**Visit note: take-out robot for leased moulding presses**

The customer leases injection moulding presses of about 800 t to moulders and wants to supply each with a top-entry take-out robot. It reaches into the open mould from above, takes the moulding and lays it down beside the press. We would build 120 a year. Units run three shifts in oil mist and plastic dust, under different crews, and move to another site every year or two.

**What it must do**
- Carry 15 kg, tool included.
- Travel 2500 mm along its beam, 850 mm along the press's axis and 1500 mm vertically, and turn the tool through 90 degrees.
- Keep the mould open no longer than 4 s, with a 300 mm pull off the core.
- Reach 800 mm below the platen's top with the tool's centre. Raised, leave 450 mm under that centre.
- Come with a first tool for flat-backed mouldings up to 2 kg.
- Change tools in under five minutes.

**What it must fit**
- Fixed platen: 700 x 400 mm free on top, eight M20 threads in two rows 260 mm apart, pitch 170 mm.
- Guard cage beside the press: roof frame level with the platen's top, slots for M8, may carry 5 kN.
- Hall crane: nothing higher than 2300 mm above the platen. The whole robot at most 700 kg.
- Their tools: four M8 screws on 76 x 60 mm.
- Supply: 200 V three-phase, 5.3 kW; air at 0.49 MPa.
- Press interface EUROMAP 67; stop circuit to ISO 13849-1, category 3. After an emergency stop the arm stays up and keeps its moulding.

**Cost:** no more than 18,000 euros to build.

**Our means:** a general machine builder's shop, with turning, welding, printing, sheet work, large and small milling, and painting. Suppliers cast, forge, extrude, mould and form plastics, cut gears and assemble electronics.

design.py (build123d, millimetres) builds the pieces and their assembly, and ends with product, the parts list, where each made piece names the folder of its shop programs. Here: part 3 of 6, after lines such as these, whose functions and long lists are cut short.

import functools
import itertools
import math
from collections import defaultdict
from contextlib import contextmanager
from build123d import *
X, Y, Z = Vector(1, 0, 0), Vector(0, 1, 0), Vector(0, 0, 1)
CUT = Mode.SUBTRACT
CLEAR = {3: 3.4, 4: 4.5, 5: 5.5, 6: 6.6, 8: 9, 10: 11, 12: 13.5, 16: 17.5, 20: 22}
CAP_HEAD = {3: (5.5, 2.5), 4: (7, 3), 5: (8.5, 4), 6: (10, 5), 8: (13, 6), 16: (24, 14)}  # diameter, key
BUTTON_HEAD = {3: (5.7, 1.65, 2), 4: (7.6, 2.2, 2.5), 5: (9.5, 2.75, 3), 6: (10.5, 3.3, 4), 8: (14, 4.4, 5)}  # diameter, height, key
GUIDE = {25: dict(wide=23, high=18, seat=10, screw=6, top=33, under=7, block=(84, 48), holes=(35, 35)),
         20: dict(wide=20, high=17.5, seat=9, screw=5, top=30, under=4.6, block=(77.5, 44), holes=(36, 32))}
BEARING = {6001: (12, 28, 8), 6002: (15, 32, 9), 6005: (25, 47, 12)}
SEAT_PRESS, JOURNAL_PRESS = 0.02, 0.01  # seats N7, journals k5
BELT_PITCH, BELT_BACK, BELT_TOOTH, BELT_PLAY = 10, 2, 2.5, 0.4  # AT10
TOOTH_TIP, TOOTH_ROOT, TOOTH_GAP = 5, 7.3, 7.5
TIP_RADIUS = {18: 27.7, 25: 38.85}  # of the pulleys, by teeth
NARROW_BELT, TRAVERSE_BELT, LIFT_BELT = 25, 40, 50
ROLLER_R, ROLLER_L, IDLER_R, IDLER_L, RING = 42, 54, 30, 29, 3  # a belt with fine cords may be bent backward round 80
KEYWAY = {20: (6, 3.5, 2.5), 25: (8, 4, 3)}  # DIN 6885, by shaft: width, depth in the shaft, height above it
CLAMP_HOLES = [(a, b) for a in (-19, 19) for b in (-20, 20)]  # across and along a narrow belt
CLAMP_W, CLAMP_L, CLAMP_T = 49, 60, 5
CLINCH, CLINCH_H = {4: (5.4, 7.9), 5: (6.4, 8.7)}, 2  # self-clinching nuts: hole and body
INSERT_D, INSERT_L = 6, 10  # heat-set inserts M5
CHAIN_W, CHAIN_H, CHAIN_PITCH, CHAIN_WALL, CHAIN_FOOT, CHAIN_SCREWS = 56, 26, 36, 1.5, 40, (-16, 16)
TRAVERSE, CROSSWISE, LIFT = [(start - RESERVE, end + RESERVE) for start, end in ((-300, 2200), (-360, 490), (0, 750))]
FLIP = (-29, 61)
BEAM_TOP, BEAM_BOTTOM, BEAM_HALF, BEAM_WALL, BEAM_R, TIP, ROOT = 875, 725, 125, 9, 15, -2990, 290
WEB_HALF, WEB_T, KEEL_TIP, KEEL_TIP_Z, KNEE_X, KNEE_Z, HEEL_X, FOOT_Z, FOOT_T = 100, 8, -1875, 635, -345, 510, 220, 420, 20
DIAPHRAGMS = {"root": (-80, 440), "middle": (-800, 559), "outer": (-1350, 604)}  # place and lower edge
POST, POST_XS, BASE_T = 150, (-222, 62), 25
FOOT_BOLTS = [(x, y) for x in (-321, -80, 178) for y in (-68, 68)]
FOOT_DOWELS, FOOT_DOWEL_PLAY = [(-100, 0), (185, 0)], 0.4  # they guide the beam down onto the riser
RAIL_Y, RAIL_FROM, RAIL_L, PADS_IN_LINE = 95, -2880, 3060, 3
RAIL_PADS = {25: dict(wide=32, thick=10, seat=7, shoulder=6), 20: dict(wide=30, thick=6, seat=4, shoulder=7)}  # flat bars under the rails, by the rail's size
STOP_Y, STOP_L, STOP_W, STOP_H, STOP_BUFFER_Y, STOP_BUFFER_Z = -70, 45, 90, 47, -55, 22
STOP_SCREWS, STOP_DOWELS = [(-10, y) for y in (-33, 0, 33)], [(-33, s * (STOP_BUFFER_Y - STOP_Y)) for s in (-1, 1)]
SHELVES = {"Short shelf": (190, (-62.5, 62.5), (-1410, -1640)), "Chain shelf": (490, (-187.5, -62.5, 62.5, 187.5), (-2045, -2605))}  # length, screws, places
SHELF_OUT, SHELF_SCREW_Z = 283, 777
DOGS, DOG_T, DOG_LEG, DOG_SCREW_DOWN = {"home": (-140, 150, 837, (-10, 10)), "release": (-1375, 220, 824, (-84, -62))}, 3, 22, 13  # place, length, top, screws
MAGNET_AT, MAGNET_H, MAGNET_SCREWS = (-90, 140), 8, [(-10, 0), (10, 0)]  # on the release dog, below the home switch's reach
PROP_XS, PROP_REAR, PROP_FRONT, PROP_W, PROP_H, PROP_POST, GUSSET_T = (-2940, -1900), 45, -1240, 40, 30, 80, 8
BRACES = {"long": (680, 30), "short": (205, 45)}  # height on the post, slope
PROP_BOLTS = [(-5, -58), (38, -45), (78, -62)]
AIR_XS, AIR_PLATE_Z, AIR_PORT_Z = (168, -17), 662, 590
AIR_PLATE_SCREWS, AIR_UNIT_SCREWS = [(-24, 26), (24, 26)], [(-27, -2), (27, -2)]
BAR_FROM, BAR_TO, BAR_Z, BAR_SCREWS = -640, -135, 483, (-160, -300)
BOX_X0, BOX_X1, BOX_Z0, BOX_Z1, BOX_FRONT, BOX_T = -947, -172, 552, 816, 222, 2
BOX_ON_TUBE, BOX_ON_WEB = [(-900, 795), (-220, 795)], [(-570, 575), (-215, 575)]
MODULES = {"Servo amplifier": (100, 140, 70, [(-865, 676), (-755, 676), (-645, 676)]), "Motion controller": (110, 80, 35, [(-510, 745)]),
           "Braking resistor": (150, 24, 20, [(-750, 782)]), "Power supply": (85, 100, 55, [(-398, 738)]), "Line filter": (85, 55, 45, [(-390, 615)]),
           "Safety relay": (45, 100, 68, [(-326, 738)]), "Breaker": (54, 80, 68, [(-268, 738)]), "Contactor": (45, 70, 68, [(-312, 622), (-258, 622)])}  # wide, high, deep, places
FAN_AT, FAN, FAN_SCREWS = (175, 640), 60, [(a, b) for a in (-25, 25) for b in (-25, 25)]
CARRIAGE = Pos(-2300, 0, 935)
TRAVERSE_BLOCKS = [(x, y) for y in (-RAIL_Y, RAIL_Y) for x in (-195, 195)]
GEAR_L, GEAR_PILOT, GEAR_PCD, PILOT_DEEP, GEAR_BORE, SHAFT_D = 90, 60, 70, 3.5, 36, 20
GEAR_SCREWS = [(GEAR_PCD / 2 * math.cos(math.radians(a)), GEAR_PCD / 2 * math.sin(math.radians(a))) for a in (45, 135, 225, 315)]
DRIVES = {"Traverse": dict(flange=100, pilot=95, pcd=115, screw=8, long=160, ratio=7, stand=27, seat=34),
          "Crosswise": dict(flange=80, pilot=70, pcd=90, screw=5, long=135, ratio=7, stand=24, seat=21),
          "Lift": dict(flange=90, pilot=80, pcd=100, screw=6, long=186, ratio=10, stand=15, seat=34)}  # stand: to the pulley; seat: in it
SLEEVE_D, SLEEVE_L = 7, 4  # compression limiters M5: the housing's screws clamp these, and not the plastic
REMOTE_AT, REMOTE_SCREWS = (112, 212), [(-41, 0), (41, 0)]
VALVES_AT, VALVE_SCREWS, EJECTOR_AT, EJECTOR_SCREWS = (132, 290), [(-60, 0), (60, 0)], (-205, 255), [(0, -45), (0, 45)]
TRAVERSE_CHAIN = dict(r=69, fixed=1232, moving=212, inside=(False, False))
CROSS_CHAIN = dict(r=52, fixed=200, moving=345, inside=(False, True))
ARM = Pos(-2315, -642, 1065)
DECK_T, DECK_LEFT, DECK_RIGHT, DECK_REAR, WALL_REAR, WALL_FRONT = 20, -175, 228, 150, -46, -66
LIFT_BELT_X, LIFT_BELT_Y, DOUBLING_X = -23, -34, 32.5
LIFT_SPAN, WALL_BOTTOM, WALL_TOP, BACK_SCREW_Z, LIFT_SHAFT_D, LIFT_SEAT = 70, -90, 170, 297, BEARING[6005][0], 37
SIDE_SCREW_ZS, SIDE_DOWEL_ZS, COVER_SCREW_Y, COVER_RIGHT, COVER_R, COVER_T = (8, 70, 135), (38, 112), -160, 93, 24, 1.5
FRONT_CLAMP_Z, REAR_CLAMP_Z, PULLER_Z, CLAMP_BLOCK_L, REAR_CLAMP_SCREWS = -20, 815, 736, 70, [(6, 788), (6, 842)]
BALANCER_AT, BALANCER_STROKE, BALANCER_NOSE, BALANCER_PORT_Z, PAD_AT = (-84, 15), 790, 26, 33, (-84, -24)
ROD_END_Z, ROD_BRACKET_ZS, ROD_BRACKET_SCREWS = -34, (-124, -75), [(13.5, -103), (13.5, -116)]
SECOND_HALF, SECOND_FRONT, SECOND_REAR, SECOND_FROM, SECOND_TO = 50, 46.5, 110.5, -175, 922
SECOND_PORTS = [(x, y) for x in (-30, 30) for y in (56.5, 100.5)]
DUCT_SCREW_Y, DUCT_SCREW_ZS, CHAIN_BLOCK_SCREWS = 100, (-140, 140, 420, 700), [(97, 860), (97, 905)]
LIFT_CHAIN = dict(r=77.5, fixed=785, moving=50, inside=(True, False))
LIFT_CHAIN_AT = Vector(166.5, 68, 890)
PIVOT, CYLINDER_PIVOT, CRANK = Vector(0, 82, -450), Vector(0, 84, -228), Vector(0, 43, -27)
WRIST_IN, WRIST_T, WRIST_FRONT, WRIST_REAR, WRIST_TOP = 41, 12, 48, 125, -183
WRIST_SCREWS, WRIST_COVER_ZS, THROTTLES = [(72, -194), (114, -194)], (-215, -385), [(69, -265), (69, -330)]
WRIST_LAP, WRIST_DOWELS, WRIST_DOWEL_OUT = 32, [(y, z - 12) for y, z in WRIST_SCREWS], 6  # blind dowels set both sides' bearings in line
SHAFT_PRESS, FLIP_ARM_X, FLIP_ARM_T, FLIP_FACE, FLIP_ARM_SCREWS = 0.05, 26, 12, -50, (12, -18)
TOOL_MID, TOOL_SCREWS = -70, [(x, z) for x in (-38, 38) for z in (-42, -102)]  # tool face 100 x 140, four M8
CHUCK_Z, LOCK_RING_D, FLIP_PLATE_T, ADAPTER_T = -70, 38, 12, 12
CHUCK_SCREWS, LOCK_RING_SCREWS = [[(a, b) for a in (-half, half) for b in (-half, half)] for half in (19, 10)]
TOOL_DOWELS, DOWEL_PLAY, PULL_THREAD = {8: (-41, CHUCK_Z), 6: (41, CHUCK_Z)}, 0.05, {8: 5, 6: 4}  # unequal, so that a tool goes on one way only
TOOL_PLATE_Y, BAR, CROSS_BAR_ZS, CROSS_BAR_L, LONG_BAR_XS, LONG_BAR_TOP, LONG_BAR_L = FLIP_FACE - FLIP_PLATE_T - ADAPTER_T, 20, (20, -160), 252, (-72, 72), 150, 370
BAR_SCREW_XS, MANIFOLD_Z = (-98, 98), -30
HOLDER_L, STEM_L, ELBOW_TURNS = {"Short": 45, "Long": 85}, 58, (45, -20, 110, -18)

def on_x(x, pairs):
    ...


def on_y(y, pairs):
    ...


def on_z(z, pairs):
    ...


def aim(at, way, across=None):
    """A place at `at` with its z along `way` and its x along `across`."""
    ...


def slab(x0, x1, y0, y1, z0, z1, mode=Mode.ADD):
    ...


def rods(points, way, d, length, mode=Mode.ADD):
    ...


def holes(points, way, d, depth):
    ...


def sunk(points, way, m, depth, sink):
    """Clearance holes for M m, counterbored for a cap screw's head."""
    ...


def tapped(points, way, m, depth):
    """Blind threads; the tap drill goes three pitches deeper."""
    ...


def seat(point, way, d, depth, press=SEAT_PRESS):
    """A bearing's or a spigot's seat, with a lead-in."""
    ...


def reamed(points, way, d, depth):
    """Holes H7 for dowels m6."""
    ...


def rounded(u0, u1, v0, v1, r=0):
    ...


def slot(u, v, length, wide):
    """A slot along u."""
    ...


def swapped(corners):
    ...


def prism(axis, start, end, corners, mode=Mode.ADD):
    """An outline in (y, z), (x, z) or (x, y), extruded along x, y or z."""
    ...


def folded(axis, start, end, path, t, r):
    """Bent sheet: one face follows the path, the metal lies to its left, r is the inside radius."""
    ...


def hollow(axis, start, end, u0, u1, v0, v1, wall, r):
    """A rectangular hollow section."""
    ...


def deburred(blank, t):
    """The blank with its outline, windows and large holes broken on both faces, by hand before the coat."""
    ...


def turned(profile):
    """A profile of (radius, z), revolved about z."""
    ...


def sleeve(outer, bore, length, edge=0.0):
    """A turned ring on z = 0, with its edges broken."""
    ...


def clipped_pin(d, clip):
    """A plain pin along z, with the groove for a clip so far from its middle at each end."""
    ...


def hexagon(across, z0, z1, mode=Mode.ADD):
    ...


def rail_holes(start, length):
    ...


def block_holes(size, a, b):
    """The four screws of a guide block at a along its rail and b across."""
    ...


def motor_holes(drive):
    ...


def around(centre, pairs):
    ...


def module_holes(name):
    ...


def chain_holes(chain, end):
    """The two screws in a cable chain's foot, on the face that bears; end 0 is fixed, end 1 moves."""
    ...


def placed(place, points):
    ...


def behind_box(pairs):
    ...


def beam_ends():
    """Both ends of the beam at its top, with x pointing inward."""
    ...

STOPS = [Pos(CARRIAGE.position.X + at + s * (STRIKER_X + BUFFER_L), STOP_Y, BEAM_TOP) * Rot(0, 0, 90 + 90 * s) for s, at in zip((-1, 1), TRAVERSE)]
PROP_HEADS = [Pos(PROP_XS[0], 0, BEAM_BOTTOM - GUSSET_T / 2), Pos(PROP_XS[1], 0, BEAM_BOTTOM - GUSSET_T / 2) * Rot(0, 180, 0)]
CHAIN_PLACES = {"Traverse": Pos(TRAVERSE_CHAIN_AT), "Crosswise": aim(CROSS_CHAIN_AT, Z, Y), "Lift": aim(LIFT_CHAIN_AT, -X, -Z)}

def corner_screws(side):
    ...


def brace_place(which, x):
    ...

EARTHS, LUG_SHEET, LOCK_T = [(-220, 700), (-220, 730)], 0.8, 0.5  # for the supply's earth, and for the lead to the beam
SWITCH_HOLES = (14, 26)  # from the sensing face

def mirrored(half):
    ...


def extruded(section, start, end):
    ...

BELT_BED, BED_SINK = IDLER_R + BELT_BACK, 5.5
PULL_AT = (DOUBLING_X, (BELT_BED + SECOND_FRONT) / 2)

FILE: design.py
def make_clamp_block():
    with BuildPart() as part:  # holds the end of the doubling belt by which the second stage hangs
        slab(0, DOUBLING_X + CLAMP_W / 2, BELT_BED, SECOND_FRONT, REAR_CLAMP_Z - CLAMP_BLOCK_L / 2, REAR_CLAMP_Z + CLAMP_BLOCK_L / 2)
        sunk(on_y(SECOND_FRONT, around((DOUBLING_X, REAR_CLAMP_Z), CLAMP_HOLES)), -Y, 4, 20, BED_SINK)
        holes(on_y(SECOND_FRONT, REAR_CLAMP_SCREWS), -Y, 6, 20)
        holes(on_z(REAR_CLAMP_Z + CLAMP_BLOCK_L / 2, [PULL_AT]), -Z, CLEAR[6], CLAMP_BLOCK_L)
    return part.part


def make_belt_puller():
    with BuildPart() as part:  # holds its other end; a screw draws it toward the clamp block
        slab(DOUBLING_X - CLAMP_W / 2, DOUBLING_X + CLAMP_W / 2, BELT_BED, SECOND_FRONT, PULLER_Z - CLAMP_L / 2, PULLER_Z + CLAMP_L / 2)
        sunk(on_y(SECOND_FRONT, around((DOUBLING_X, PULLER_Z), CLAMP_HOLES)), -Y, 4, 20, BED_SINK)
        tapped(on_z(PULLER_Z + CLAMP_L / 2, [PULL_AT]), -Z, 6, 28)
    return part.part


CHAIN_BLOCK_X = LIFT_CHAIN_AT.X - LIFT_CHAIN["r"] - CHAIN_H / 2


def make_chain_block():
    with BuildPart() as part:
        slab(SECOND_HALF, CHAIN_BLOCK_X, SECOND_FRONT, SECOND_FRONT + 60, 798, 918)
        sunk(on_x(CHAIN_BLOCK_X, CHAIN_BLOCK_SCREWS), -X, 6, CHAIN_BLOCK_X - SECOND_HALF, 7)
        tapped(placed(CHAIN_PLACES["Lift"], chain_holes(LIFT_CHAIN, 1)), -X, 5, 12)
    return part.part


def duct_blank():
    with BuildPart() as part:
        folded("z", SECOND_FROM + 1, 732, [(SECOND_HALF, 106), (SECOND_HALF, 90), (86, 90), (86, 50), (58, 50)], 1.2, 1.2)
        holes([(SECOND_HALF, DUCT_SCREW_Y, z) for z in DUCT_SCREW_ZS], X, CLEAR[4], 1.2)
    return part.part


def make_duct():
    return deburred(duct_blank(), 1.2)


# ---- Wrist and tool
def make_wrist_head():
    with BuildPart() as part:
        slab(-WRIST_IN - WRIST_T, WRIST_IN + WRIST_T, WRIST_FRONT, WRIST_REAR, WRIST_TOP - WRIST_LAP, SECOND_FROM)
        for s in (-1, 1):
            slab(s * WRIST_IN, s * 60, WRIST_FRONT, WRIST_REAR, WRIST_TOP - WRIST_LAP, WRIST_TOP, CUT)
            tapped(on_x(s * WRIST_IN, WRIST_SCREWS), X * -s, 6, 15)
            reamed(on_x(s * WRIST_IN, WRIST_DOWELS), X * -s, 6, 18)
        sunk(on_z(WRIST_TOP - WRIST_LAP, SECOND_PORTS), Z, 6, SECOND_FROM - WRIST_TOP + WRIST_LAP, WRIST_LAP - 10)
    return part.part


def wrist_side(s):
    inner, outer, low = s * WRIST_IN, s * (WRIST_IN + WRIST_T), PIVOT.Z - 32
    with BuildPart() as part:
        prism("x", inner, outer, [(WRIST_FRONT, WRIST_TOP), (WRIST_REAR, WRIST_TOP), (WRIST_REAR, -345, 20), (112, -375, 20), (112, low, 31), (WRIST_FRONT, low, 31)])
        seat((inner, PIVOT.Y, PIVOT.Z), X * s, *BEARING[6002][1:])
        holes([(inner, PIVOT.Y, PIVOT.Z)], X * s, 26, WRIST_T)
        holes([(inner, CYLINDER_PIVOT.Y, CYLINDER_PIVOT.Z)], X * s, 12, WRIST_T)
        sunk(on_x(outer, WRIST_SCREWS), X * -s, 6, WRIST_T, 5)
        reamed(on_x(inner, WRIST_DOWELS), X * s, 6, WRIST_DOWEL_OUT + 2.5)
        tapped([((inner + outer) / 2, WRIST_FRONT, z) for z in WRIST_COVER_ZS], Y, 4, 8)
        if s < 0:
            holes(on_x(outer, THROTTLES), X, 5, WRIST_T)
    return part.part


def make_valve_side():
    return wrist_side(-1)


def make_duct_side():
    return wrist_side(1)


WRIST_COVER_SCREWS = [(s * (WRIST_IN + WRIST_T / 2), z) for s in (-1, 1) for z in WRIST_COVER_ZS]


def wrist_cover_blank():
    with BuildPart() as part:
        prism("y", WRIST_FRONT - COVER_T, WRIST_FRONT, rounded(-WRIST_IN - WRIST_T, WRIST_IN + WRIST_T, -405, WRIST_TOP, 3))
        holes(on_y(WRIST_FRONT, WRIST_COVER_SCREWS), -Y, CLEAR[4], COVER_T)
    return part.part


def make_wrist_cover():
    return deburred(wrist_cover_blank(), COVER_T)


def make_flip_shaft():
    r, middle, half = (BEARING[6002][0] + JOURNAL_PRESS) / 2, (BEARING[6002][0] + SHAFT_PRESS) / 2, WRIST_IN + BEARING[6002][2]
    with BuildPart() as part:
        turned(mirrored([(0, -half), (r - 0.8, -half), (r, 0.8 - half), (r, -WRIST_IN + 1), (middle, RING - WRIST_IN)]))
    return part.part


def make_flip_spacer():
    return sleeve(20, 15.2, RING)


CLIP_X, CLIP_T = WRIST_IN + WRIST_T + 0.1, 1.2


def make_cylinder_pin():
    return clipped_pin(11.94, CLIP_X)


def make_crank_spacer():
    return sleeve(16.5, 12.2, FLIP_ARM_X - 8.1)


CRANK_PRESS = 11.97  # for the bought 12 m6 pin


def make_flip_arm():
    with BuildPart() as part:
        prism("x", 0, FLIP_ARM_T, [(FLIP_FACE, 24), (12, 24, 12), (CRANK.Y + 16, CRANK.Z + 7, 14), (CRANK.Y + 16, CRANK.Z - 15, 14), (CRANK.Y - 16, CRANK.Z - 15, 10), (-5, -30, 20), (FLIP_FACE, -30)])
        holes([(0, 0, 0)], X, BEARING[6002][0], FLIP_ARM_T)  # pressed on the shaft
        holes([CRANK], X, CRANK_PRESS, FLIP_ARM_T)
        tapped([(FLIP_ARM_T / 2, FLIP_FACE, z) for z in FLIP_ARM_SCREWS], Y, 6, 17)
    return part.part


FLIP_PLATE_SCREWS = [(s * (FLIP_ARM_X + FLIP_ARM_T / 2), z) for s in (-1, 1) for z in FLIP_ARM_SCREWS]


ADAPTER_FACE = FLIP_FACE - FLIP_PLATE_T

def make_flip_plate():
    with BuildPart() as part:  # the tool face: 100 x 140, with four M8 for tools that have no adapter
        prism("y", ADAPTER_FACE, FLIP_FACE, rounded(-50, 50, -115, 25, 8))
        sunk(on_y(ADAPTER_FACE, FLIP_PLATE_SCREWS), Y, 6, FLIP_PLATE_T, 7)
        sunk(on_y(ADAPTER_FACE, around((0, CHUCK_Z), CHUCK_SCREWS)), Y, 5, FLIP_PLATE_T, 6)
        holes(on_y(FLIP_FACE, TOOL_SCREWS), -Y, 8, FLIP_PLATE_T)
        seat((0, ADAPTER_FACE, CHUCK_Z), Y, LOCK_RING_D + 1, FLIP_PLATE_T, 0)
        for d, at in TOOL_DOWELS.items():
            reamed(on_y(ADAPTER_FACE, [at]), Y, d, FLIP_PLATE_T)
    return part.part


def make_adapter_plate():
    with BuildPart() as part:  # stays on its tool with the lock ring; it hangs on the two dowels until the lock draws it home
        prism("y", TOOL_PLATE_Y, ADAPTER_FACE, rounded(-62, 62, -135, 8, 3))
        holes(on_y(TOOL_PLATE_Y, TOOL_SCREWS), Y, 8, ADAPTER_T)
        holes(on_y(TOOL_PLATE_Y, around((0, CHUCK_Z), LOCK_RING_SCREWS)), Y, CLEAR[4], ADAPTER_T)
        for d, at in TOOL_DOWELS.items():
            holes(on_y(TOOL_PLATE_Y, [at]), Y, d + DOWEL_PLAY, ADAPTER_T)
    return part.part


BAR_SCREWS_AT = [(x, z) for x in BAR_SCREW_XS for z in CROSS_BAR_ZS]
CROSS_BAR_Y, LONG_BAR_Y, HOLDER_Y = TOOL_PLATE_Y - 8 - BAR / 2, TOOL_PLATE_Y - 8 - 1.5 * BAR, TOOL_PLATE_Y - 8 - 2 * BAR


def make_tool_plate():
    with BuildPart() as part:
        prism("y", TOOL_PLATE_Y - 8, TOOL_PLATE_Y, rounded(-110, 110, TOOL_MID - 100, TOOL_MID + 100, 3))
        holes(on_y(TOOL_PLATE_Y, TOOL_SCREWS), -Y, CLEAR[8], 8)
        holes(on_y(TOOL_PLATE_Y, BAR_SCREWS_AT), -Y, CLEAR[5], 8)
        holes(on_y(TOOL_PLATE_Y, around((0, CHUCK_Z), LOCK_RING_SCREWS)), -Y, CLEAR[4], 8)
        holes(on_y(TOOL_PLATE_Y, [(x, TOOL_MID + z) for x in (-92, 92) for z in (-60, 0, 25)] + [(0, 0), (0, -145)]), -Y, CLEAR[6], 8)  # for other tools
    return part.part


BAR_SIDE = [(10, 3), (8.2, 3), (8.2, 5.5), (6.6, 5.5), (3.9, 2.8)]
BAR_SECTION = ([((x, y), (-y, x), (-x, -y), (y, -x))[k] for k in range(4) for x, y in [(a, -b) for a, b in BAR_SIDE] + BAR_SIDE[::-1] + [(10, 9), (9, 10)]], [rounded(-2.1, 2.1, -2.1, 2.1, 2)])  # slot 6 profile, 20 x 20


def make_cross_bar():
    with BuildPart() as part:
        extruded(BAR_SECTION, -CROSS_BAR_L / 2, CROSS_BAR_L / 2)
    return part.part


def make_long_bar():
    with BuildPart() as part:
        extruded(BAR_SECTION, LONG_BAR_TOP - LONG_BAR_L, LONG_BAR_TOP)
        holes([(0, -BAR / 2, z) for z in CROSS_BAR_ZS], Y, CLEAR[5], BAR)
    return part.part


def cup_holder(which):
    length = HOLDER_L[which]
    with BuildPart() as part:
        prism("z", 0, 8, slot(length / 2, 0, length + 20, 20))
        holes([(0, 0, 0)], Z, CLEAR[5], 8)
        holes([(length, 0, 0)], Z, CLEAR[6], 8)
    return part.part


def make_short_holder():
    return cup_holder("Short")


def make_long_holder():
    return cup_holder("Long")


def make_cup_stem():
    with BuildPart() as part:  # the vacuum goes through it
        turned([(3, 0), (7.5, 0), (8, 0.5), (8, 22), (6, 24), (6, STEM_L - 0.5), (5.5, STEM_L), (3, STEM_L), (3, STEM_L - 9), (2.5, STEM_L - 9), (2.5, 9), (3, 9)])
    return part.part


# ---- Standard parts and bought units
@functools.cache
def make_screw(kind, m, length):
    with BuildPart() as part:
        shank = [(0, -length), (m / 2 - 0.1 * m, -length), (m / 2, 0.1 * m - length), (m / 2, 0)]
        if kind == "Cap":
            (d, key), high = CAP_HEAD[m], m
            turned(shank + [(d / 2, 0), (d / 2, 0.9 * m), (0.45 * d, m), (0, m)])
        else:
            d, high, key = BUTTON_HEAD[m]
            turned(shank + [(d / 2, 0), (d / 2, 0.15 * high), (0.42 * d, 0.6 * high), (0.27 * d, high), (0, high)])
        hexagon(key, 0.45 * high, high, CUT)
    return part.part


def make_shoulder_screw(length):
    with BuildPart() as part:  # ISO 7379, 12 f9 with M10
        turned([(0, -length - 16), (4.2, -length - 16), (5, -length - 15), (5, -length), (5.99, -length), (5.99, 0), (9, 0), (9, 8.2), (8.2, 9), (0, 9)])
        hexagon(6, 4, 9, CUT)
    return part.part


def make_inner_ring(number):
    d, outside, wide = BEARING[number]
    return sleeve(d + 0.32 * (outside - d), d, wide)


def make_outer_ring(number):
    d, outside, wide = BEARING[number]
    return sleeve(outside, d + 0.32 * (outside - d) + 0.6, wide)


def make_dowel(d, length):
    edge = d / 10
    with BuildPart() as part:
        turned([(0, 0), (d / 2 - edge, 0), (d / 2, edge), (d / 2, length - edge), (d / 2 - edge, length), (0, length)])
    return part.part


def make_pull_dowel(d):
    with BuildPart() as part:  # a screw in its outer end pulls it out, for tools that have no adapter
        add(make_dowel(d, 20))
        holes([(0, 0, 0)], Z, PULL_THREAD[d], d)
    return part.part


def make_clip():
    with BuildPart() as part:
        add(sleeve(20, 10, CLIP_T))
        prism("z", 0, CLIP_T, [(0, -4.1), (4, -4.1), (11, -6), (11, 6), (4, 4.1), (0, 4.1)], CUT)
    return part.part


def make_key(length):
    wide, deep, high = KEYWAY[LIFT_SHAFT_D]
    with BuildPart() as part:
        prism("y", LIFT_SHAFT_D / 2 - deep, LIFT_SHAFT_D / 2 + high, swapped(slot(0, 0, length, wide)))
    return part.part


def make_nut(across, d, high):
    with BuildPart() as part:
        hexagon(across, 0, high)
        holes([(0, 0, 0)], Z, d, high)
    return part.part


def make_clinch_nut(m):
    hole, body = CLINCH[m]
    with BuildPart() as part:  # z = 0 is the sheet's face
        turned([(m / 2, -0.9), (hole / 2, -0.9), (hole / 2, 0), (body / 2, 0), (body / 2, CLINCH_H), (m / 2, CLINCH_H)])
    return part.part


def make_earth_lug(m):
    with BuildPart() as part:  # a ring terminal; its lead leaves along +x
        rods([(0, 0, 0)], Z, 2 * m, LUG_SHEET)
        slab(0, 11, -2, 2, 0, LUG_SHEET)
        rods([(9, 0, 2.7)], X, 5.2, 8)
        holes([(10, 0, 2.7)], X, 4, 7)
        holes([(0, 0, 0)], Z, m + 0.3, LUG_SHEET)
    return part.part


def make_lock_washer():
    return sleeve(8, 4.3, LOCK_T)  # its teeth are left off


def make_housing_sleeve():
    return sleeve(SLEEVE_D, 5.3, SLEEVE_L)  # as sprung into its hole; its slit is left off


def make_insert():
    with BuildPart() as part:
        turned(rounded(2.5, INSERT_D / 2, -INSERT_L, 0))
    return part.part


def make_set_screw(length):
    with BuildPart() as part:  # its tip on z = -length
        turned([(0, -length), (2.4, -length), (3, 0.6 - length), (3, 0), (0, 0)])
        hexagon(3, -3.5, 0, CUT)
    return part.part


def make_pillar(length):
    with BuildPart() as part:
        hexagon(7, 0, length)
        rods([(0, 0, 0)], -Z, 4, BOX_T + CLINCH_H)
        holes([(0, 0, length)], -Z, 4, 8)
    return part.part


def make_rail(size, length):
    g = GUIDE[size]
    half, high = g["wide"] / 2, g["high"]
    side = [(half, 0), (half, 0.3 * high), (half - 3, 0.45 * high), (half - 3, 0.6 * high), (half, 0.75 * high), (half, high - 1.5), (half - 1.5, high)]
    with BuildPart() as part:
        prism("x", 0, length, side + [(-y, z) for y, z in side[::-1]])
        points = [(x, 0, high) for x in rail_holes(0, length)]
        holes(points, -Z, g["screw"] + 1, high)
        holes(points, -Z, {6: 11, 5: 9.5}[g["screw"]], high - g["seat"])
    return part.part


def make_guide_block(size):
    g = GUIDE[size]
    (long, wide), half, high = g["block"], g["wide"] / 2 + 0.05, g["high"]
    side = [(half, 0), (half, 0.33 * high), (half - 2.4, 0.47 * high), (half - 2.4, 0.58 * high), (half, 0.72 * high), (half, high + 0.3)]
    with BuildPart() as part:
        slab(11 - long / 2, long / 2 - 11, -wide / 2, wide / 2, g["under"], g["top"])
        slab(-long / 2, long / 2, 0.5 - wide / 2, wide / 2 - 0.5, g["under"], g["top"] - 1)  # ball returns and wipers
        prism("x", -long / 2, long / 2, side + [(-y, z) for y, z in side[::-1]], CUT)
        holes(on_z(g["top"], block_holes(size, 0, 0)), -Z, g["screw"], 8)
    return part.part


def make_buffer(d, length, m, stud):
    with BuildPart() as part:
        turned([(0, -stud), (m / 2, -stud), (m / 2, 0), (d / 2, 0), (d / 2, length - 5), (d / 2 - 3, length), (0, length)])
    return part.part


SERVO_PLUGS = (18, 62)  # encoder and power, from the motor's rear
ELBOW_R, ELBOW_RISE = 16, 36


def make_servo(drive):
    """Flange on z = 0, shaft toward +z, connectors toward -y."""
    d = DRIVES[drive]
    half, rear = d["flange"] / 2, -d["long"]
    waist = motor_holes(drive)[-1][0] - CAP_HEAD[d["screw"]][0] / 2 - 1
    flank = [(half, -waist), (half, waist), (waist, waist)]
    with BuildPart() as part:
        prism("z", -10, 0, rounded(-half, half, -half, half, 4))
        prism("z", rear + 40, -10, [((x, y), (-y, x), (-x, -y), (y, -x))[k] for k in range(4) for x, y in flank])
        for s in (-1, 1):  # cooling ribs
            for k in range(-3, 4):
                slab(s * (half - 2.5), s * half, k * waist / 4 - 1.5, k * waist / 4 + 1.5, rear + 50, -18, CUT)
                if s > 0:
                    slab(k * waist / 4 - 1.5, k * waist / 4 + 1.5, half - 2.5, half, rear + 50, -18, CUT)
        rods([(0, 0, rear)], Z, 1.66 * half, 40)  # encoder
        rods([(0, 0, 0)], Z, d["pilot"], 3)
        for z in SERVO_PLUGS:
            slab(-16, 16, -half - 12, 0, rear + z - 16, rear + z + 16)
        holes(on_z(0, motor_holes(drive)), -Z, CLEAR[d["screw"]], 10)
        holes([(0, 0, -12)], -Z, half + 1, d["long"] - 60)
        holes([(0, 0, 3)], -Z, 19.2, 20)
        holes([(0, -half - 12, rear + z) for z in SERVO_PLUGS], Y, 20, 8)
    return part.part


def make_servo_rotor(drive):
    d = DRIVES[drive]
    with BuildPart() as part:
        turned([(0, 49 - d["long"]), (d["flange"] / 4, 49 - d["long"]), (d["flange"] / 4, -13), (9.5, -13), (9.5, 42), (0, 42)])
        slab(-3, 3, 0, 12, 12, 40)
    return part.part


def make_plug():
    with BuildPart() as part:  # a round keyed connector with its coupling nut and cable clamp
        turned([(0, -8), (10, -8), (10, 0), (15, 0), (15, 12), (12.5, 13), (12.5, 22), (13.5, 22), (13.5, 32), (10, 34), (10, 42), (5, 42), (5, 30), (0, 30)])
    return part.part


def make_elbow_plug():
    with BuildPart() as part:  # the same connector with an angled shell, leaving along x
        turned([(0, -8), (10, -8), (10, 0), (15, 0), (15, 12), (12.5, 13), (12.5, ELBOW_RISE - ELBOW_R), (0, ELBOW_RISE - ELBOW_R)])
        revolve(part.faces().sort_by(Axis.Z)[-1], Axis((ELBOW_R, 0, ELBOW_RISE - ELBOW_R), Y), 90)
        rods([(ELBOW_R, 0, ELBOW_RISE)], X, 27, 10)
        rods([(ELBOW_R, 0, ELBOW_RISE)], X, 20, 20)
        holes([(ELBOW_R + 20, 0, ELBOW_RISE)], -X, 10, 12)
    return part.part


def make_gearhead(drive):
    """Output face on z = 0; the motor's flange lies at -GEAR_L."""
    d = DRIVES[drive]
    half = d["flange"] / 2
    with BuildPart() as part:
        rods([(0, 0, 0)], -Z, 80, GEAR_L - 25)
        prism("z", -GEAR_L, 25 - GEAR_L, rounded(-half, half, -half, half, 4))
        rods([(0, 0, 0)], Z, GEAR_PILOT - 0.03, 3)
        holes([(0, 0, 3)], -Z, 30.4, 12)
        holes([(0, 0, -8)], -Z, 52, GEAR_L)
        holes([(0, 0, -GEAR_L)], Z, d["pilot"] + 0.04, 3.5)
        holes(on_z(0, GEAR_SCREWS), -Z, 6, 14)
        holes(on_z(-GEAR_L, motor_holes(drive)), Z, d["screw"], 18)
    return part.part


def make_gear_input():
    with BuildPart() as part:  # coupling hub and sun wheel
        turned([(9.5, 6 - GEAR_L), (20, 6 - GEAR_L), (20, -46), (7, -46), (7, -23.1), (0, -23.1), (0, -47.5), (9.5, -47.5)])
        slab(-3, 3, 0, 12.3, -GEAR_L, -47.5, CUT)
    return part.part


def make_gear_output(drive):
    d = DRIVES[drive]
    end, (wide, _, high) = d["stand"] + d["seat"] - 0.5, KEYWAY[SHAFT_D]
    with BuildPart() as part:  # planet carrier and keyed shaft
        turned([(7.5, -44), (25.5, -44), (25.5, -9), (15, -9), (15, d["stand"]), (SHAFT_D / 2, d["stand"]), (SHAFT_D / 2, end), (0, end), (0, -23), (7.5, -23)])
        slab(-wide / 2, wide / 2, 0, SHAFT_D / 2 + high, d["stand"] + 1, end - 1)
        holes([(0, 0, end)], -Z, 6, 15)
    return part.part


def make_pulley(teeth, belt, seat=None, bore=SHAFT_D):
    """A steel AT10 pulley with flanges, bore H7 and keyway; beyond its seat it is recessed for the end washer."""
    r, wide, (key, _, high) = TIP_RADIUS[teeth], belt + 6, KEYWAY[bore]
    with BuildPart() as part:
        rods([(0, 0, 0)], Z, 2 * r, wide)
        with BuildSketch(Plane.XY) as gaps:
            with PolarLocations(r, teeth, start_angle=180 / teeth):
                Polygon((-2.6, -2.6), (1, -4.2), (1, 4.2), (-2.6, 2.6), align=None)
        extrude(gaps.sketch, amount=wide, mode=CUT)
        rods([(0, 0, 0), (0, 0, wide - 1.5)], Z, 2 * r + 6, 1.5)
        holes([(0, 0, 0)], Z, bore, wide)
        slab(-key / 2, key / 2, 0, bore / 2 + high + 0.3, 0, wide, CUT)
        if seat:
            holes([(0, 0, seat)], Z, 34, wide)
    return part.part


def make_open_belt(length, wide):
    """Along x, its back on z = 0 and its teeth below."""
    under = -BELT_BACK
    teeth = [p for k in range(round(length / BELT_PITCH)) for x in [(k + 0.5) * BELT_PITCH] for p in ((x - TOOTH_ROOT / 2, under), (x - TOOTH_TIP / 2, under - BELT_TOOTH), (x + TOOTH_TIP / 2, under - BELT_TOOTH), (x + TOOTH_ROOT / 2, under))]
    with BuildPart() as part:
        prism("y", -wide / 2, wide / 2, [(0, 0), (0, under), *teeth, (length, under), (length, 0)])
    return part.part


def make_belt_bight(rise, span, wide):
    """The stretch of an open belt that is lifted round the rollers and the pulley. It is one belt with the straight run, and has teeth."""
    inner, bend = TIP_RADIUS[25] + BELT_PLAY, ROLLER_R + 0.1
    pulley, roller = Vector(0, rise), Vector(span, ROLLER_R)
    across = (roller - pulley).normalized().rotate(Axis.Z, math.degrees(math.acos((inner + BELT_BACK + bend) / (roller - pulley).length)))
    with BuildPart() as part:
        for grow, foot, mode in ((BELT_BACK, 0, Mode.ADD), (0, 0.4, CUT)):
            r = bend + BELT_BACK - grow
            toe, leave, meet = Vector(span - math.sqrt(r * r - (ROLLER_R - foot) ** 2), foot), roller - across * r, pulley + across * (inner + grow)
            crown = pulley + Y * (inner + grow)
            with BuildSketch(Plane.XZ):
                with BuildLine():
                    Line((0, foot), toe)
                    ThreePointArc(toe, roller - X * r, leave)
                    Line(leave, meet)
                    ThreePointArc(meet, pulley + X * (inner + grow), crown)
                    Line(crown, (0, foot))
                make_face()
                mirror(about=Plane.YZ)
                if mode == CUT:
                    with Locations(crown):  # its crown bears on the pulley
                        Rectangle(40, 2 * BELT_PLAY, mode=CUT)
            extrude(amount=wide / 2, both=True, mode=mode)
    return part.part


def make_endless_belt(span, r0, r1, bears=(), wide=NARROW_BELT):
    """Round two wheels at x = 0 and x = span; bears: the wheel and side at which a clamped run leaves it. Its teeth, on whose tips it rides 2.5 further out round a plain idler, are left off."""
    lean, play = math.asin((r0 - r1) / span), BELT_PLAY * bool(bears)

    def leaves(end, side, grow):
        r = (r0, r1)[end] + grow + play
        angle = lean + (2 * end - 1) * math.acos(1 - play / r) * ((end, side) in bears)
        return (end * span + r * math.sin(angle), side * r * math.cos(angle))

    with BuildPart() as part:
        for grow, mode in ((BELT_BACK, Mode.ADD), (0, CUT)):
            a, b, c, d = (leaves(end, side, grow) for end, side in ((0, 1), (1, 1), (1, -1), (0, -1)))
            with BuildSketch(Plane.XY):
                with BuildLine():
                    Line(a, b)
                    ThreePointArc(b, (span + r1 + grow + play, 0), c)
                    Line(c, d)
                    ThreePointArc(d, (-r0 - grow - play, 0), a)
                make_face()
            extrude(amount=wide / 2, both=True, mode=mode)
    return part.part


def make_chain(chain):
    """A cable chain: its bend about the origin, both runs along +x, the fixed one below. The links are drawn as one thin-walled body that folds."""
    r, fixed, moving = chain["r"], chain["fixed"], chain["moving"]
    half, wide, t, total = CHAIN_H / 2, CHAIN_W / 2, CHAIN_WALL, chain["fixed"] + chain["moving"] + math.pi * chain["r"]
    count = round(total / CHAIN_PITCH)
    pitch = total / count

    def at(s, out):
        a = min(max((s - fixed) / r, 0), math.pi)
        return (max(fixed - s, s - fixed - math.pi * r, 0) - (r + out) * math.sin(a), -(r + out) * math.cos(a))

    outer = [p for k in range(count) for p in (at(k * pitch + 1.5, half), at((k + 1) * pitch - 1.5, half), at((k + 1) * pitch, 4))]
    inner = [p for k in range(count) for p in (at(k * pitch + 1.5, -half), at((k + 1) * pitch - 1.5, -half), at((k + 1) * pitch, -8))]
    side = [at(0, half)] + outer[1:-2] + [at(total, half), at(total, -half)] + inner[1:-2][::-1] + [at(0, -half)]
    with BuildPart() as part:
        for y in (-wide, wide - t):
            prism("y", y, y + t, side)
        with BuildSketch(Plane.XZ) as bars:
            for k in range(count):
                for face in (half, -half):
                    (x0, z0), (x1, z1) = at(k * pitch + 1.5, face), at((k + 1) * pitch - 1.5, face)
                    along, across = Vector(x1 - x0, z1 - z0), Vector(z1 - z0, x0 - x1).normalized() * math.copysign(1, face)
                    with Locations(Pos(Vector(x0, z0) + along / 2 + across * (t / 2)) * Rot(0, 0, math.degrees(math.atan2(along.Y, along.X)))):
                        Rectangle(0.55 * along.length, t)
        extrude(bars.sketch, amount=wide - t, both=True)
        for end, length in enumerate((fixed, moving)):
            face = chain_holes(chain, end)[0].Z
            up = (2 * end - 1) * (1 if chain["inside"][end] else -1)
            slab(length - 6, length + CHAIN_FOOT, -wide, wide, face, face + up * t)
            holes(chain_holes(chain, end), Z * up, CLEAR[5], t)
    return part.part


BORE_FROM, PISTON_H, NOSE_Z, PORT_D = DECK_T + 22, 20, -10, 9.7
BORE_TO = BORE_FROM + BALANCER_STROKE + PISTON_H
PISTON_Z = BORE_FROM + (BALANCER_STROKE + sum(LIFT)) / 2
BALANCER_PORT = aim((BALANCER_AT[0] - 17, BALANCER_AT[1], BALANCER_PORT_Z), -X, Y)


def make_balancer():
    ring = BORE_TO - 40
    with BuildPart() as part:  # its stroke outlasts the lift's by 20 at each end
        turned([(6.1, NOSE_Z), (BALANCER_NOSE / 2, NOSE_Z), (BALANCER_NOSE / 2, DECK_T), (18.5, DECK_T), (18.5, DECK_T + 30), (17.5, DECK_T + 30), (17.5, ring), (18.5, ring), (18.5, ring + 14), (17, ring + 14),
                (17, BORE_TO + 6), (11, BORE_TO + 6), (11, BORE_TO + 23), (0, BORE_TO + 23), (0, BORE_TO), (16, BORE_TO), (16, BORE_FROM), (6.1, BORE_FROM)])
        slab(-20, -17, -10, 10, DECK_T, DECK_T + 30, CUT)
        holes([(-17, 0, BALANCER_PORT_Z)], X, PORT_D, 8)
        holes([(0, 0, BALANCER_PORT_Z)], -X, 4, 10)
    return part.part


def make_balancer_rod():
    with BuildPart() as part:
        turned([(0, ROD_END_Z - 14), (5, ROD_END_Z - 14), (5, ROD_END_Z), (6, ROD_END_Z), (6, PISTON_Z), (15.9, PISTON_Z), (15.9, PISTON_Z + PISTON_H), (0, PISTON_Z + PISTON_H)])
    return part.part


def make_floating_joint():
    low = ROD_BRACKET_ZS[1]
    with BuildPart() as part:  # its ball, which gives by 0.5 and 5 degrees, is left undrawn
        turned([(0, low - 15), (5, low - 15), (5, low), (12, low), (12, low + 20), (8, low + 23), (0, low + 23)])
        hexagon(17, low + 23, ROD_END_Z)
        holes([(0, 0, ROD_END_Z)], -Z, 10, 16)
    return part.part


def make_port_fitting():
    with BuildPart() as part:  # straight push-in fitting; its thread points to -z
        rods([(0, 0, 0)], -Z, PORT_D, 7)
        hexagon(19, 0, 8)
        rods([(0, 0, 8)], Z, 18.5, 18)
        holes([(0, 0, -7)], Z, 6, 33)
        holes([(0, 0, 26)], -Z, 12, 18)
    return part.part


def crank_pin(angle):
    """The crank pin at that flip, from the cylinder's pivot."""
    return PIVOT + CRANK.rotate(Axis.X, angle - FLIP[0]) - CYLINDER_PIVOT


CYLINDER = ARM * Pos(CYLINDER_PIVOT) * Rot(math.degrees(math.atan2(crank_pin(0).Y, -crank_pin(0).Z)), 0, 0)
ROD_IN, ROD_OUT, ROD_NOW = crank_pin(FLIP[1]).length, crank_pin(FLIP[0]).length, crank_pin(0).length


def make_flip_cylinder():
    with BuildPart() as part:  # bore 63
        turned([(0, -14), (34, -14), (34, -130), (10.1, -130), (10.1, -46 - ROD_OUT + ROD_IN), (31.5, -46 - ROD_OUT + ROD_IN), (31.5, -26), (0, -26)])
        prism("x", RING + 0.15 - WRIST_IN, WRIST_IN - RING - 0.15, [(-11, -20), (11, -20), (11, 11, 10), (-11, 11, 10)])
        holes([(-WRIST_IN, 0, 0)], X, 12, 2 * WRIST_IN)
    return part.part


def make_flip_rod():
    with BuildPart() as part:  # piston, rod and rod end; its origin is in the eye
        turned([(0, 13), (10, 13), (10, ROD_IN - 46), (31.4, ROD_IN - 46), (31.4, ROD_IN - 26), (0, ROD_IN - 26)])
        rods([(-8, 0, 0)], X, 30, 16)
        holes([(-8, 0, 0)], X, 12.05, 16)
    return part.part


def make_chuck_lock():
    with BuildPart() as part:  # a spring drives the balls in its nose out behind the ring's cone; air draws them in
        turned([(0, 0.5 - FLIP_PLATE_T), (7, 0.5 - FLIP_PLATE_T), (8, 1.5 - FLIP_PLATE_T), (8, 0), (32, 0), (32, 44), (28, 48), (9, 48), (9, 55), (0, 55)])
        with Locations((0, 0, -7)), PolarLocations(7, 6):
            Sphere(3)
        holes(on_z(0, CHUCK_SCREWS), Z, 5, 14)
    return part.part


def make_lock_ring():
    with BuildPart() as part:
        turned([(10.5, -FLIP_PLATE_T), (LOCK_RING_D / 2, -FLIP_PLATE_T), (LOCK_RING_D / 2, -1.2), (LOCK_RING_D / 2 - 1, -0.2), (8.6, -0.2), (8.1, -0.7), (8.1, -3.85), (10.5, -6.25)])
        holes(on_z(-FLIP_PLATE_T, LOCK_RING_SCREWS), Z, 4, FLIP_PLATE_T)
    return part.part


def make_elbow(m, long, body, bore):
    """A push-in elbow: its thread points to -z, its tube leaves along +x."""
    with BuildPart() as part:
        rods([(0, 0, 0)], -Z, m, long)
        hexagon(body, 0, 0.35 * body)
        rods([(0, 0, 0)], Z, 0.9 * body, 1.5 * body)
        rods([(0, 0, body)], X, 0.85 * body, 1.4 * body)
        holes([(0, 0, -long)], Z, m / 2, long + body + m / 3)
        holes([(0, 0, body)], X, m / 2, body)
        holes([(0.5 * body, 0, body)], X, bore, body)
    return part.part


def make_tee():
    with BuildPart() as part:
        add(make_elbow(13.2, 9, 22, 12))
        rods([(0, 0, 22)], -X, 18.7, 31)
        holes([(-11, 0, 22)], -X, 12, 22)
        holes([(0, 0, 22)], -X, 6.6, 22)
    return part.part


def make_cup():
    with BuildPart() as part:
        turned([(1.5, -7), (3, -7), (3, 0), (8, 0), (8, 6), (15, 9), (10, 13), (17, 21), (16, 22), (8, 13.5), (12, 9.5), (1.5, 7)])
    return part.part


def make_slot_nut():
    with BuildPart() as part:  # z = 0 is the bar's face
        prism("x", -6, 6, [(2.9, -0.5), (2.9, -1.8), (5, -1.8), (5, -3.4), (3.2, -5.2), (-3.2, -5.2), (-5, -3.4), (-5, -1.8), (-2.9, -1.8), (-2.9, -0.5)])
        holes([(0, 0, 0)], -Z, 5, 6)
    return part.part


def make_bar_cap():
    with BuildPart() as part:
        prism("z", 0, 4, rounded(-10, 10, -10, 10, 1.5))
        prism("z", -8, 0, BAR_SECTION[1][0])
    return part.part


def make_manifold():
    with BuildPart() as part:
        prism("z", 0, 16, rounded(-12, 12, -20, 20, 2))
        holes([(0, 0, 0)], Z, CLEAR[5], 16)
        holes([(0, 12, 16)], -Z, 6, 8)
        for s in (-1, 1):
            holes([(x, s * 20, 8) for x in (-6.5, 6.5)], Y * -s, 6, 12)
    return part.part


AIR_PORT = AIR_PORT_Z - AIR_PLATE_Z


def air_unit(half):
    """Wall bracket and ported body of an air unit; y = 0 is the wall."""
    slab(-34, 34, 0, 3, -30, 8)
    slab(-half, half, 0, 56, -27, -24)
    prism("z", AIR_PORT - 24, AIR_PORT + 20, rounded(-half, half, 12, 56, 4))
    holes(on_y(0, AIR_UNIT_SCREWS), Y, CLEAR[5], 3)


def air_ports(half):
    for s in (-1, 1):
        holes([(s * half, 34, AIR_PORT)], X * -s, 13.2, 11)


def make_filter_regulator():
    with BuildPart() as part:
        air_unit(22)
        rods([(0, 34, AIR_PORT)], Z, 36, 46)
        rods([(0, 34, AIR_PORT)], -Z, 40, 107)  # bowl and its guard
        rods([(0, 34, AIR_PORT - 107)], -Z, 16, 32)  # drain
        prism("y", 56, 62, rounded(-13, 13, AIR_PORT - 8, AIR_PORT + 18, 3))  # gauge
        for x in (-11, 11):
            slab(x - 2.5, x + 2.5, 48, 60, AIR_PORT - 90, AIR_PORT - 35, CUT)
        air_ports(22)
    return part.part


def make_precision_regulator():
    with BuildPart() as part:
        air_unit(30)
        prism("z", AIR_PORT, -26, rounded(-28, 28, 12, 56, 4))
        prism("z", -24, 6, rounded(-12, 12, 22, 46, 4))
        rods([(0, 34, 6)], Z, 7, 16)
        rods([(0, 34, 22)], Z, 32, 11)  # hand wheel
        rods([(0, 56, -39)], Y, 40, 18)  # gauge
        holes([(0, 74, -39)], -Y, 35, 2)
        air_ports(30)
    return part.part


def make_air_knob():
    with BuildPart() as part:
        turned([(0, 0), (17, 0), (17, 23), (15, 26), (0, 26)])
    return part.part


def module(wide, high, deep, points, ribs=0):
    """An electrical unit on its base plate."""
    us, vs = [abs(p[0]) + 6 for p in points] + [wide / 2], [abs(p[1]) + 6 for p in points] + [high / 2]
    with BuildPart() as part:
        slab(-max(us), max(us), -max(vs), max(vs), 0, 4)
        prism("z", 0, deep, rounded(-wide / 2, wide / 2, -high / 2, high / 2, 2))
        for k in range(ribs):
            slab(8 * k + 5 - wide / 2, 8 * k + 9 - wide / 2, -high / 2, high / 2, deep - 12, deep, CUT)
        slab(wide / 2 - 24, wide / 2 - 6, -0.35 * high, 0.35 * high, deep, deep + 8)  # terminals
        holes(on_z(0, points), Z, CLEAR[4], 4)
    return part.part


def make_module(name):
    return module(*MODULES[name][:3], module_holes(name), {"Servo amplifier": 5, "Power supply": 4}.get(name, 0))


def make_terminal_block():
    return module(28, 44, 22, [(0, s * 30) for s in (-1, 1)])


def make_remote_terminal():
    return module(70, 40, 22, REMOTE_SCREWS)


def make_tube_plug():
    with BuildPart() as part:
        prism("y", -3, 0, rounded(-PROP_W / 2, PROP_W / 2, 0, PROP_H, 4))
        hollow("y", 0, 12, 2 - PROP_W / 2, PROP_W / 2 - 2, 2, PROP_H - 2, 1.5, 2)
    return part.part


def make_valves():
    with BuildPart() as part:  # four solenoid valves on a manifold, and two regulators with gauges behind the window
        slab(-68, 68, -30, 30, 0, 6)
        slab(-50, 50, -30, 30, 0, 28)
        for k in range(4):
            slab(24 * k - 46, 24 * k - 26, -42, 24, 28, 62)
        for x in (-24, 24):
            slab(x - 19, x + 19, 28, 58, 10, 105)
            rods([(x, 58, 62)], Y, 32, 18)
            rods([(x, 44, 105)], Z, 22, 18)
        holes(on_z(0, VALVE_SCREWS), Z, CLEAR[5], 6)
    return part.part


def make_ejector():
    with BuildPart() as part:  # with its filter and vacuum switch
        slab(-11, 11, -53, 53, 0, 6)
        slab(-11, 11, -36, 36, 0, 55)
        rods([(0, 18, 55)], Z, 20, 35)
        holes(on_z(0, EJECTOR_SCREWS), Z, CLEAR[5], 6)
    return part.part


def make_switch():
    with BuildPart() as part:  # senses at x = 0
        prism("z", 0, 10, rounded(0, 34, -9, 9, 1.5))
        holes([(a, 0, 0) for a in SWITCH_HOLES], Z, CLEAR[3], 10)
    return part.part


def make_magnet():
    with BuildPart() as part:
        prism("z", 0, MAGNET_H, rounded(-17, 17, -7, 7, 2))
        holes(on_z(MAGNET_H, MAGNET_SCREWS), -Z, CLEAR[3], MAGNET_H)
        holes(on_z(MAGNET_H, MAGNET_SCREWS), -Z, 6, 3)
    return part.part


def make_cable_tie():
    with BuildPart() as part:  # closed round the lines, on its adhesive mount
        hollow("y", -2.4, 2.4, -26, 26, 2.5, 24, 1.3, 5)
        slab(-3, 3, -4, 4, 22.7, 29)
        slab(-12.5, 12.5, -12.5, 12.5, 0, 3)
    return part.part


def make_fan():
    with BuildPart() as part:
        prism("z", 0, 25, rounded(-FAN / 2, FAN / 2, -FAN / 2, FAN / 2, 4))
        holes([(0, 0, 0)], Z, FAN - 4, 25)
        rods([(0, 0, 2)], Z, 26, 21)
        for k in range(3):
            with Locations(Pos(0, 0, 12) * Rot(0, 0, 60 * k) * Rot(35, 0, 0)):
                Box(FAN - 3, 14, 1.2)
        holes(on_z(0, FAN_SCREWS), Z, CLEAR[4], 25)
    return part.part


def make_gland(cable):
    with BuildPart() as part:  # its seal is drawn closed on the cable
        turned([(7, -10), (10, -10), (10, 0), (11, 0), (11, 9), (12.5, 9), (12.5, 22), (9, 28), (cable / 2, 28), (cable / 2, 16), (7, 16)])
        hexagon(24, 0, 5)
        holes([(0, 0, 0)], Z, 14, 5)
    return part.part


def make_grommet(d):
    with BuildPart() as part:
        turned([(d / 2 - 2, -1.5), (d / 2 + 1.5, -1.5), (d / 2 + 1.5, 0), (d / 2, 0), (d / 2, BOX_T), (d / 2 + 1.5, BOX_T), (d / 2 + 1.5, BOX_T + 1.5), (d / 2 - 2, BOX_T + 1.5)])
    return part.part


# ---- Putting it together: each call places copies, gives them to a body and adds a step to the order
PLACES, BODIES, JOINS, ORDER = defaultdict(list), defaultdict(list), [], []
BENCH = [ORDER]


def copies(piece, body, places):
    names = [f"{piece}-{len(PLACES[piece]) + k + 1}" for k in range(len(places))]
    PLACES[piece] += places
    BODIES[body] += names
    return names


def step(names, way=None, travel=60, **how):
    BENCH[-1].append({"put": names, **({"from": list(way), "travel": travel} if way is not None else {}), **how})
    return names


def put(piece, body, *places, way=Z, travel=60, **how):
    return step(copies(piece, body, places), way if BENCH[-1] and not how else None, travel, **how)


def together(*parts, way=Z, travel=60):
    """The parts of one bought unit, each as (piece, body, place)."""
    return step([name for piece, body, place in parts for name in copies(piece, body, [place])], way if BENCH[-1] else None, travel)


def screws(size, body, frame, points, way, further=2, **how):
    """Screws such as "Cap M6x20" that point along way, their heads bearing at the points."""
    kind, thread = size.split()
    places = [frame * aim(p, -way) for p in points]
    return step(copies(f"{kind} screw {thread}", body, places), places[0].z_axis.direction, int(thread.split("x")[1]) + further, **how)


def dowels(size, body, frame, points, way, tight, sunk_by=0, kind="Dowel"):
    """Dowels such as "8x30", driven along way until their near ends lie at the points."""
    places = [frame * aim(p, way) for p in points]
    join("press", put(f"{kind} {size}", body, *places, way=-places[0].z_axis.direction, travel=int(size.split("x")[1]) + sunk_by + 2), tight)


def join(how, first, *others):
    JOINS.extend([a, b, how] for a in first for group in others for b in group)


@contextmanager
def aside(name):
    BENCH.append([])
    yield
    ORDER.append({"group": name, "steps": BENCH.pop()})


def fit(name, way=Z, travel=100, **how):
    step(["@" + name], way if BENCH[-1] and not how else None, travel, **how)


def guide(name, size, body, frame, start, length, runner, blocks, way):
    """A rail along the frame's x, with its blocks, and its screws; the blocks are pushed aside for those that they cover."""
    names = together((f"{name} rail", body, frame * Pos(start, 0, 0)), *[(f"{name} block", runner, frame * Pos(x, 0, 0)) for x in blocks], way=way)
    screw, points = {"Traverse": "Cap M6x16", "Crosswise": "Cap M5x20", "Arm": "Cap M5x16"}[name], [(x, 0, GUIDE[size]["seat"]) for x in rail_holes(start, length)]
    covered = [p for p in points if any(abs(p[0] - x) < 50 for x in blocks)]
    screws(screw, body, frame, [p for p in points if p not in covered], -Z)
    screws(screw, body, frame, covered, -Z, aside={name: list(frame.x_axis.direction * 300) for name in names[1:]})
    return names


def bearing(number, place, inner, outer, way, seat=None, shaft=None):
    rings = together((f"Bearing {number} inner ring", inner, place), (f"Bearing {number} outer ring", outer, place), way=way, travel=30)
    join("press", rings[1:], seat or [])
    return rings


def wheel(piece, name, carrier, place, length, number=6001):
    """A roller or idler on its bearings, built aside; its axis is the place's z."""
    axis, wide = place.z_axis.direction, BEARING[number][2]
    with aside(name):
        shell = put(piece, name, place)
        bearing(number, place, carrier, name, -axis, shell)
        put(f"{piece} sleeve", carrier, place * Pos(0, 0, wide), way=axis)
        bearing(number, place * Pos(0, 0, length - wide), carrier, name, axis, shell)
    return shell


def geared_servo(drive, body, place, turn=0):
    """Servo on gearhead, built aside; the place's z is the output shaft."""
    axis, motor, low = place.z_axis.direction, place * Pos(0, 0, -GEAR_L), drive.lower()
    d = DRIVES[drive]
    with aside(f"{low} motor"):
        together((f"{drive} gearhead", body, place), (f"{drive} gear input", f"{low} rotor", place), (f"{drive} gear output", f"{low} output", place))
        together((f"{drive} servo", body, motor), (f"{drive} servo rotor", f"{low} rotor", motor), way=-axis)
        screws({8: "Cap M8x25", 6: "Cap M6x25", 5: "Cap M5x25"}[d["screw"]], body, motor, on_z(-10, motor_holes(drive)), Z)


def plugs(drive, body, place):
    d = DRIVES[drive]
    places = [place * aim((0, -d["flange"] / 2 - 12, z - GEAR_L - d["long"]), -Y, Z) for z in SERVO_PLUGS]
    for piece, at in zip(("Motor plug", "Elbow plug" if drive == "Lift" else "Motor plug"), places):
        put(piece, body, at, way=at.z_axis.direction, travel=12)
    return places


def keyed_pulley(piece, body, place, seat):
    axis = place.z_axis.direction
    put(piece, body, place, way=axis, travel=seat + 2)
    put("End washer", body, place * Pos(0, 0, seat), way=axis, travel=15)
    screws("Cap M6x16", body, place, [(0, 0, seat + 3)], -Z)


def clinch(m, body, frame, points, way, sheet):
    """Self-clinching nuts, pressed into a sheet's face that looks along way."""
    places = [frame * aim(p, way) for p in points]
    join("press", put(f"Clinch nut M{m}", body, *places, way=places[0].z_axis.direction, travel=4), sheet)

def chain(name, first, second, frame, sheets):
    """sheets: the thickness that each foot is bolted to, or 0 where that is tapped."""
    sizes, place = {"Traverse": TRAVERSE_CHAIN, "Crosswise": CROSS_CHAIN, "Lift": LIFT_CHAIN}[name], frame * CHAIN_PLACES[name]
    put(f"{name} chain", first, place, in_place="threaded")  # it is laid in, link by link
    for end, body in enumerate((first, second)):
        up = Z * ((2 * end - 1) * (1 if sizes["inside"][end] else -1))
        screws("Button M5x10", body, place, [p + up * CHAIN_WALL for p in chain_holes(sizes, end)], -up)
        if sheets[end]:
            nuts = [place * aim(p - up * sheets[end], -up) for p in chain_holes(sizes, end)]
            put("Nut M5", body, *nuts, path=[list(nuts[0].z_axis.direction * 8), [0, 160, 0]][: 1 + ((name, end) == ("Traverse", 1))])


HERE, F, C, K, S1, S2 = Location(), "frame", "carriage", "crosswise carriage", "first stage", "second stage"

# The screws that clamp thin metal are bought with a locking patch; every other screw on a moving body, and the balancer's rod, goes in with medium thread locker.
# Riser, beam and prop: MIG fillet welds, then paint
base = put("Riser base", F, HERE)
posts = put("Riser post", F, *[Pos(x, 0, BASE_T) for x in POST_XS])
join("weld", posts, base, put("Riser flange", F, HERE))
with aside("beam"):
    tube = put("Beam tube", F, HERE)
    rear = put("Rear web", F, Pos(0, WEB_HALF - WEB_T, 0), way=-Z)
    join("weld", rear, tube)
    for which in DIAPHRAGMS:
        join("weld", put(f"{which.capitalize()} diaphragm", F, HERE, way=-Y, travel=200), tube, rear)
    heel = put("Heel plate", F, HERE, way=X)
    foot = put("Beam foot", F, HERE, way=-Z)
    keel = put("Keel plate", F, HERE, way=-Y, travel=200)
    join("weld", rear + put("Front web", F, Pos(0, -WEB_HALF, 0), way=-Y), heel, foot, keel)
    join("weld", tube, ["Front web-1"], heel, keel)
    for end in beam_ends():
        join("weld", put("Beam nose", F, end, way=-end.x_axis.direction), tube)
    for start, end in itertools.pairwise(RAIL_FROM + k * RAIL_L / PADS_IN_LINE for k in range(PADS_IN_LINE + 1)):
        join("weld", put("Rail pad", F, Pos(start, -RAIL_Y, BEAM_TOP), Pos(end, RAIL_Y, BEAM_TOP) * Rot(0, 0, 180)), tube)
dowels("10x30", F, HERE, on_z(FOOT_Z - FOOT_T + 30, FOOT_DOWELS), -Z, ["Riser flange-1"])
fit("beam")
screws("Cap M16x40", F, HERE, on_z(FOOT_Z - FOOT_T, FOOT_BOLTS), Z)
with aside("prop"):
    sides = put("Prop side", F, Pos(PROP_XS[0], 0, 0))
    ties = put("Prop tie", F, Pos(0, PROP_REAR - PROP_W / 2, 0), way=X)  # none in front, where tools are lowered
    sides = sides + put("Prop side", F, Pos(PROP_XS[1], 0, 0), way=X)
    join("weld", sides, ties)
    for x, side, head, which in zip(PROP_XS, sides, PROP_HEADS, BRACES):
        post = put("Prop post", F, Pos(x, 0, 0))
        join("weld", post, [side], put("Prop head", F, head))
        join("weld", put(f"{which.capitalize()} brace", F, brace_place(which, x), way=X), post, [side])
fit("prop", -X, 400)
for x, side in zip(PROP_XS, sides):
    for y, turn in ((PROP_FRONT, Rot(0, 0, 0)), (PROP_REAR, Rot(0, 0, 180))):
        plug = Pos(x, y, 0) * turn
        join("press", put("Tube plug", F, plug, way=-plug.y_axis.direction, travel=15), [side])
screws("Cap M8x16", F, HERE, [(p.X, p.Y, BEAM_BOTTOM - GUSSET_T) for h in PROP_HEADS for p in placed(h, on_z(0, PROP_BOLTS))], Z)

# On the beam
for y in (-RAIL_Y, RAIL_Y):
    guide("Traverse", 25, F, Pos(0, y, BEAM_TOP + RAIL_PADS[25]["seat"]), RAIL_FROM, RAIL_L, C, [CARRIAGE.position.X + x for x, at in TRAVERSE_BLOCKS if at == y], Z)
for stop in STOPS:
    dowels("10x30", F, stop, on_z(30 - BEAM_WALL, STOP_DOWELS), -Z, ["Beam tube-1"])
    put("Stop block", F, stop)
    screws("Cap M8x60", F, stop, on_z(STOP_H, STOP_SCREWS), -Z)
    put("Buffer", F, aim((stop.position.X, STOP_BUFFER_Y, BEAM_TOP + STOP_BUFFER_Z), stop.x_axis.direction), way=stop.x_axis.direction, travel=15)
for k, end in enumerate(beam_ends()):
    for piece, s in (("Left corner cap", 1), ("Right corner cap", -1)):
        with aside(f"{piece.lower()} {k + 1}"):
            cap = put(piece, F, end)
            join("press", put("Insert", F, *[end * aim(p + Z * BEAM_WALL, -Z) for p in corner_screws(s)], way=-Z, travel=15), cap)
        fit(f"{piece.lower()} {k + 1}", -end.x_axis.direction, 170)
        screws("Button M5x20", F, end, corner_screws(s), Z)
for piece, (_, dxs, xs) in SHELVES.items():
    put(piece, F, *[Pos(x, 0, 0) for x in xs], way=Y)
    screws("Cap M6x12", F, HERE, [(x + dx, BEAM_HALF + 2.5, SHELF_SCREW_Z) for x in xs for dx in dxs], -Y)
for which, (x, _, top, dxs) in DOGS.items():
    put(f"{which.capitalize()} dog", F, Pos(x, 0, 0), way=Y)
    screws("Button M5x10", F, HERE, [(x + dx, BEAM_HALF + DOG_T, top - DOG_SCREW_DOWN) for dx in dxs], -Y)
MAGNET = Pos(DOGS["release"][0], 0, DOGS["release"][2]) * Pos(*MAGNET_AT, 0)
put("Zone magnet", F, MAGNET, way=Y)
screws("Cap M3x8", F, MAGNET, on_z(MAGNET_H - 3, MAGNET_SCREWS), -Z)
put("Conduit bar", F, Pos(0, WEB_HALF, BAR_Z), way=Y)
screws("Cap M8x16", F, HERE, [(x, WEB_HALF + 6, BAR_Z) for x in BAR_SCREWS], -Y)

# Air units
AIR_UNITS = [Pos(x, WEB_HALF + 6, AIR_PLATE_Z) for x in AIR_XS]
for unit, piece, knob in zip(AIR_UNITS, ("Filter regulator", "Precision regulator"), (Pos(0, 34, -24), aim((0, 56, -83), Y))):
    put("Air plate", F, unit * Pos(0, -6, 0), way=Y)
    screws("Cap M6x12", F, unit, on_y(0, AIR_PLATE_SCREWS), -Y)
    together((piece, F, unit), (f"{piece} knob", F, unit * knob), way=Y, travel=100)
    screws("Button M5x8", F, unit, on_y(3, AIR_UNIT_SCREWS), -Y)
put("Air tee", F, AIR_UNITS[0] * aim((-22, 34, AIR_PORT), -X, Z), way=-X, travel=11)
for unit, x, leaves in ((0, 22, -Z), (1, 30, Z), (1, -30, -Z)):
    put("Air elbow", F, AIR_UNITS[unit] * aim((x, 34, AIR_PORT), X * math.copysign(1, x), leaves), way=X * math.copysign(1, x), travel=11)

# Electrical box
put("Box spacer", F, *[aim(p, Y) for p in on_y(WEB_HALF, behind_box(BOX_ON_WEB))], way=Y)
put("End washer", F, *[aim(p, Y) for p in on_y(BEAM_HALF, behind_box(BOX_ON_TUBE))], way=Y)
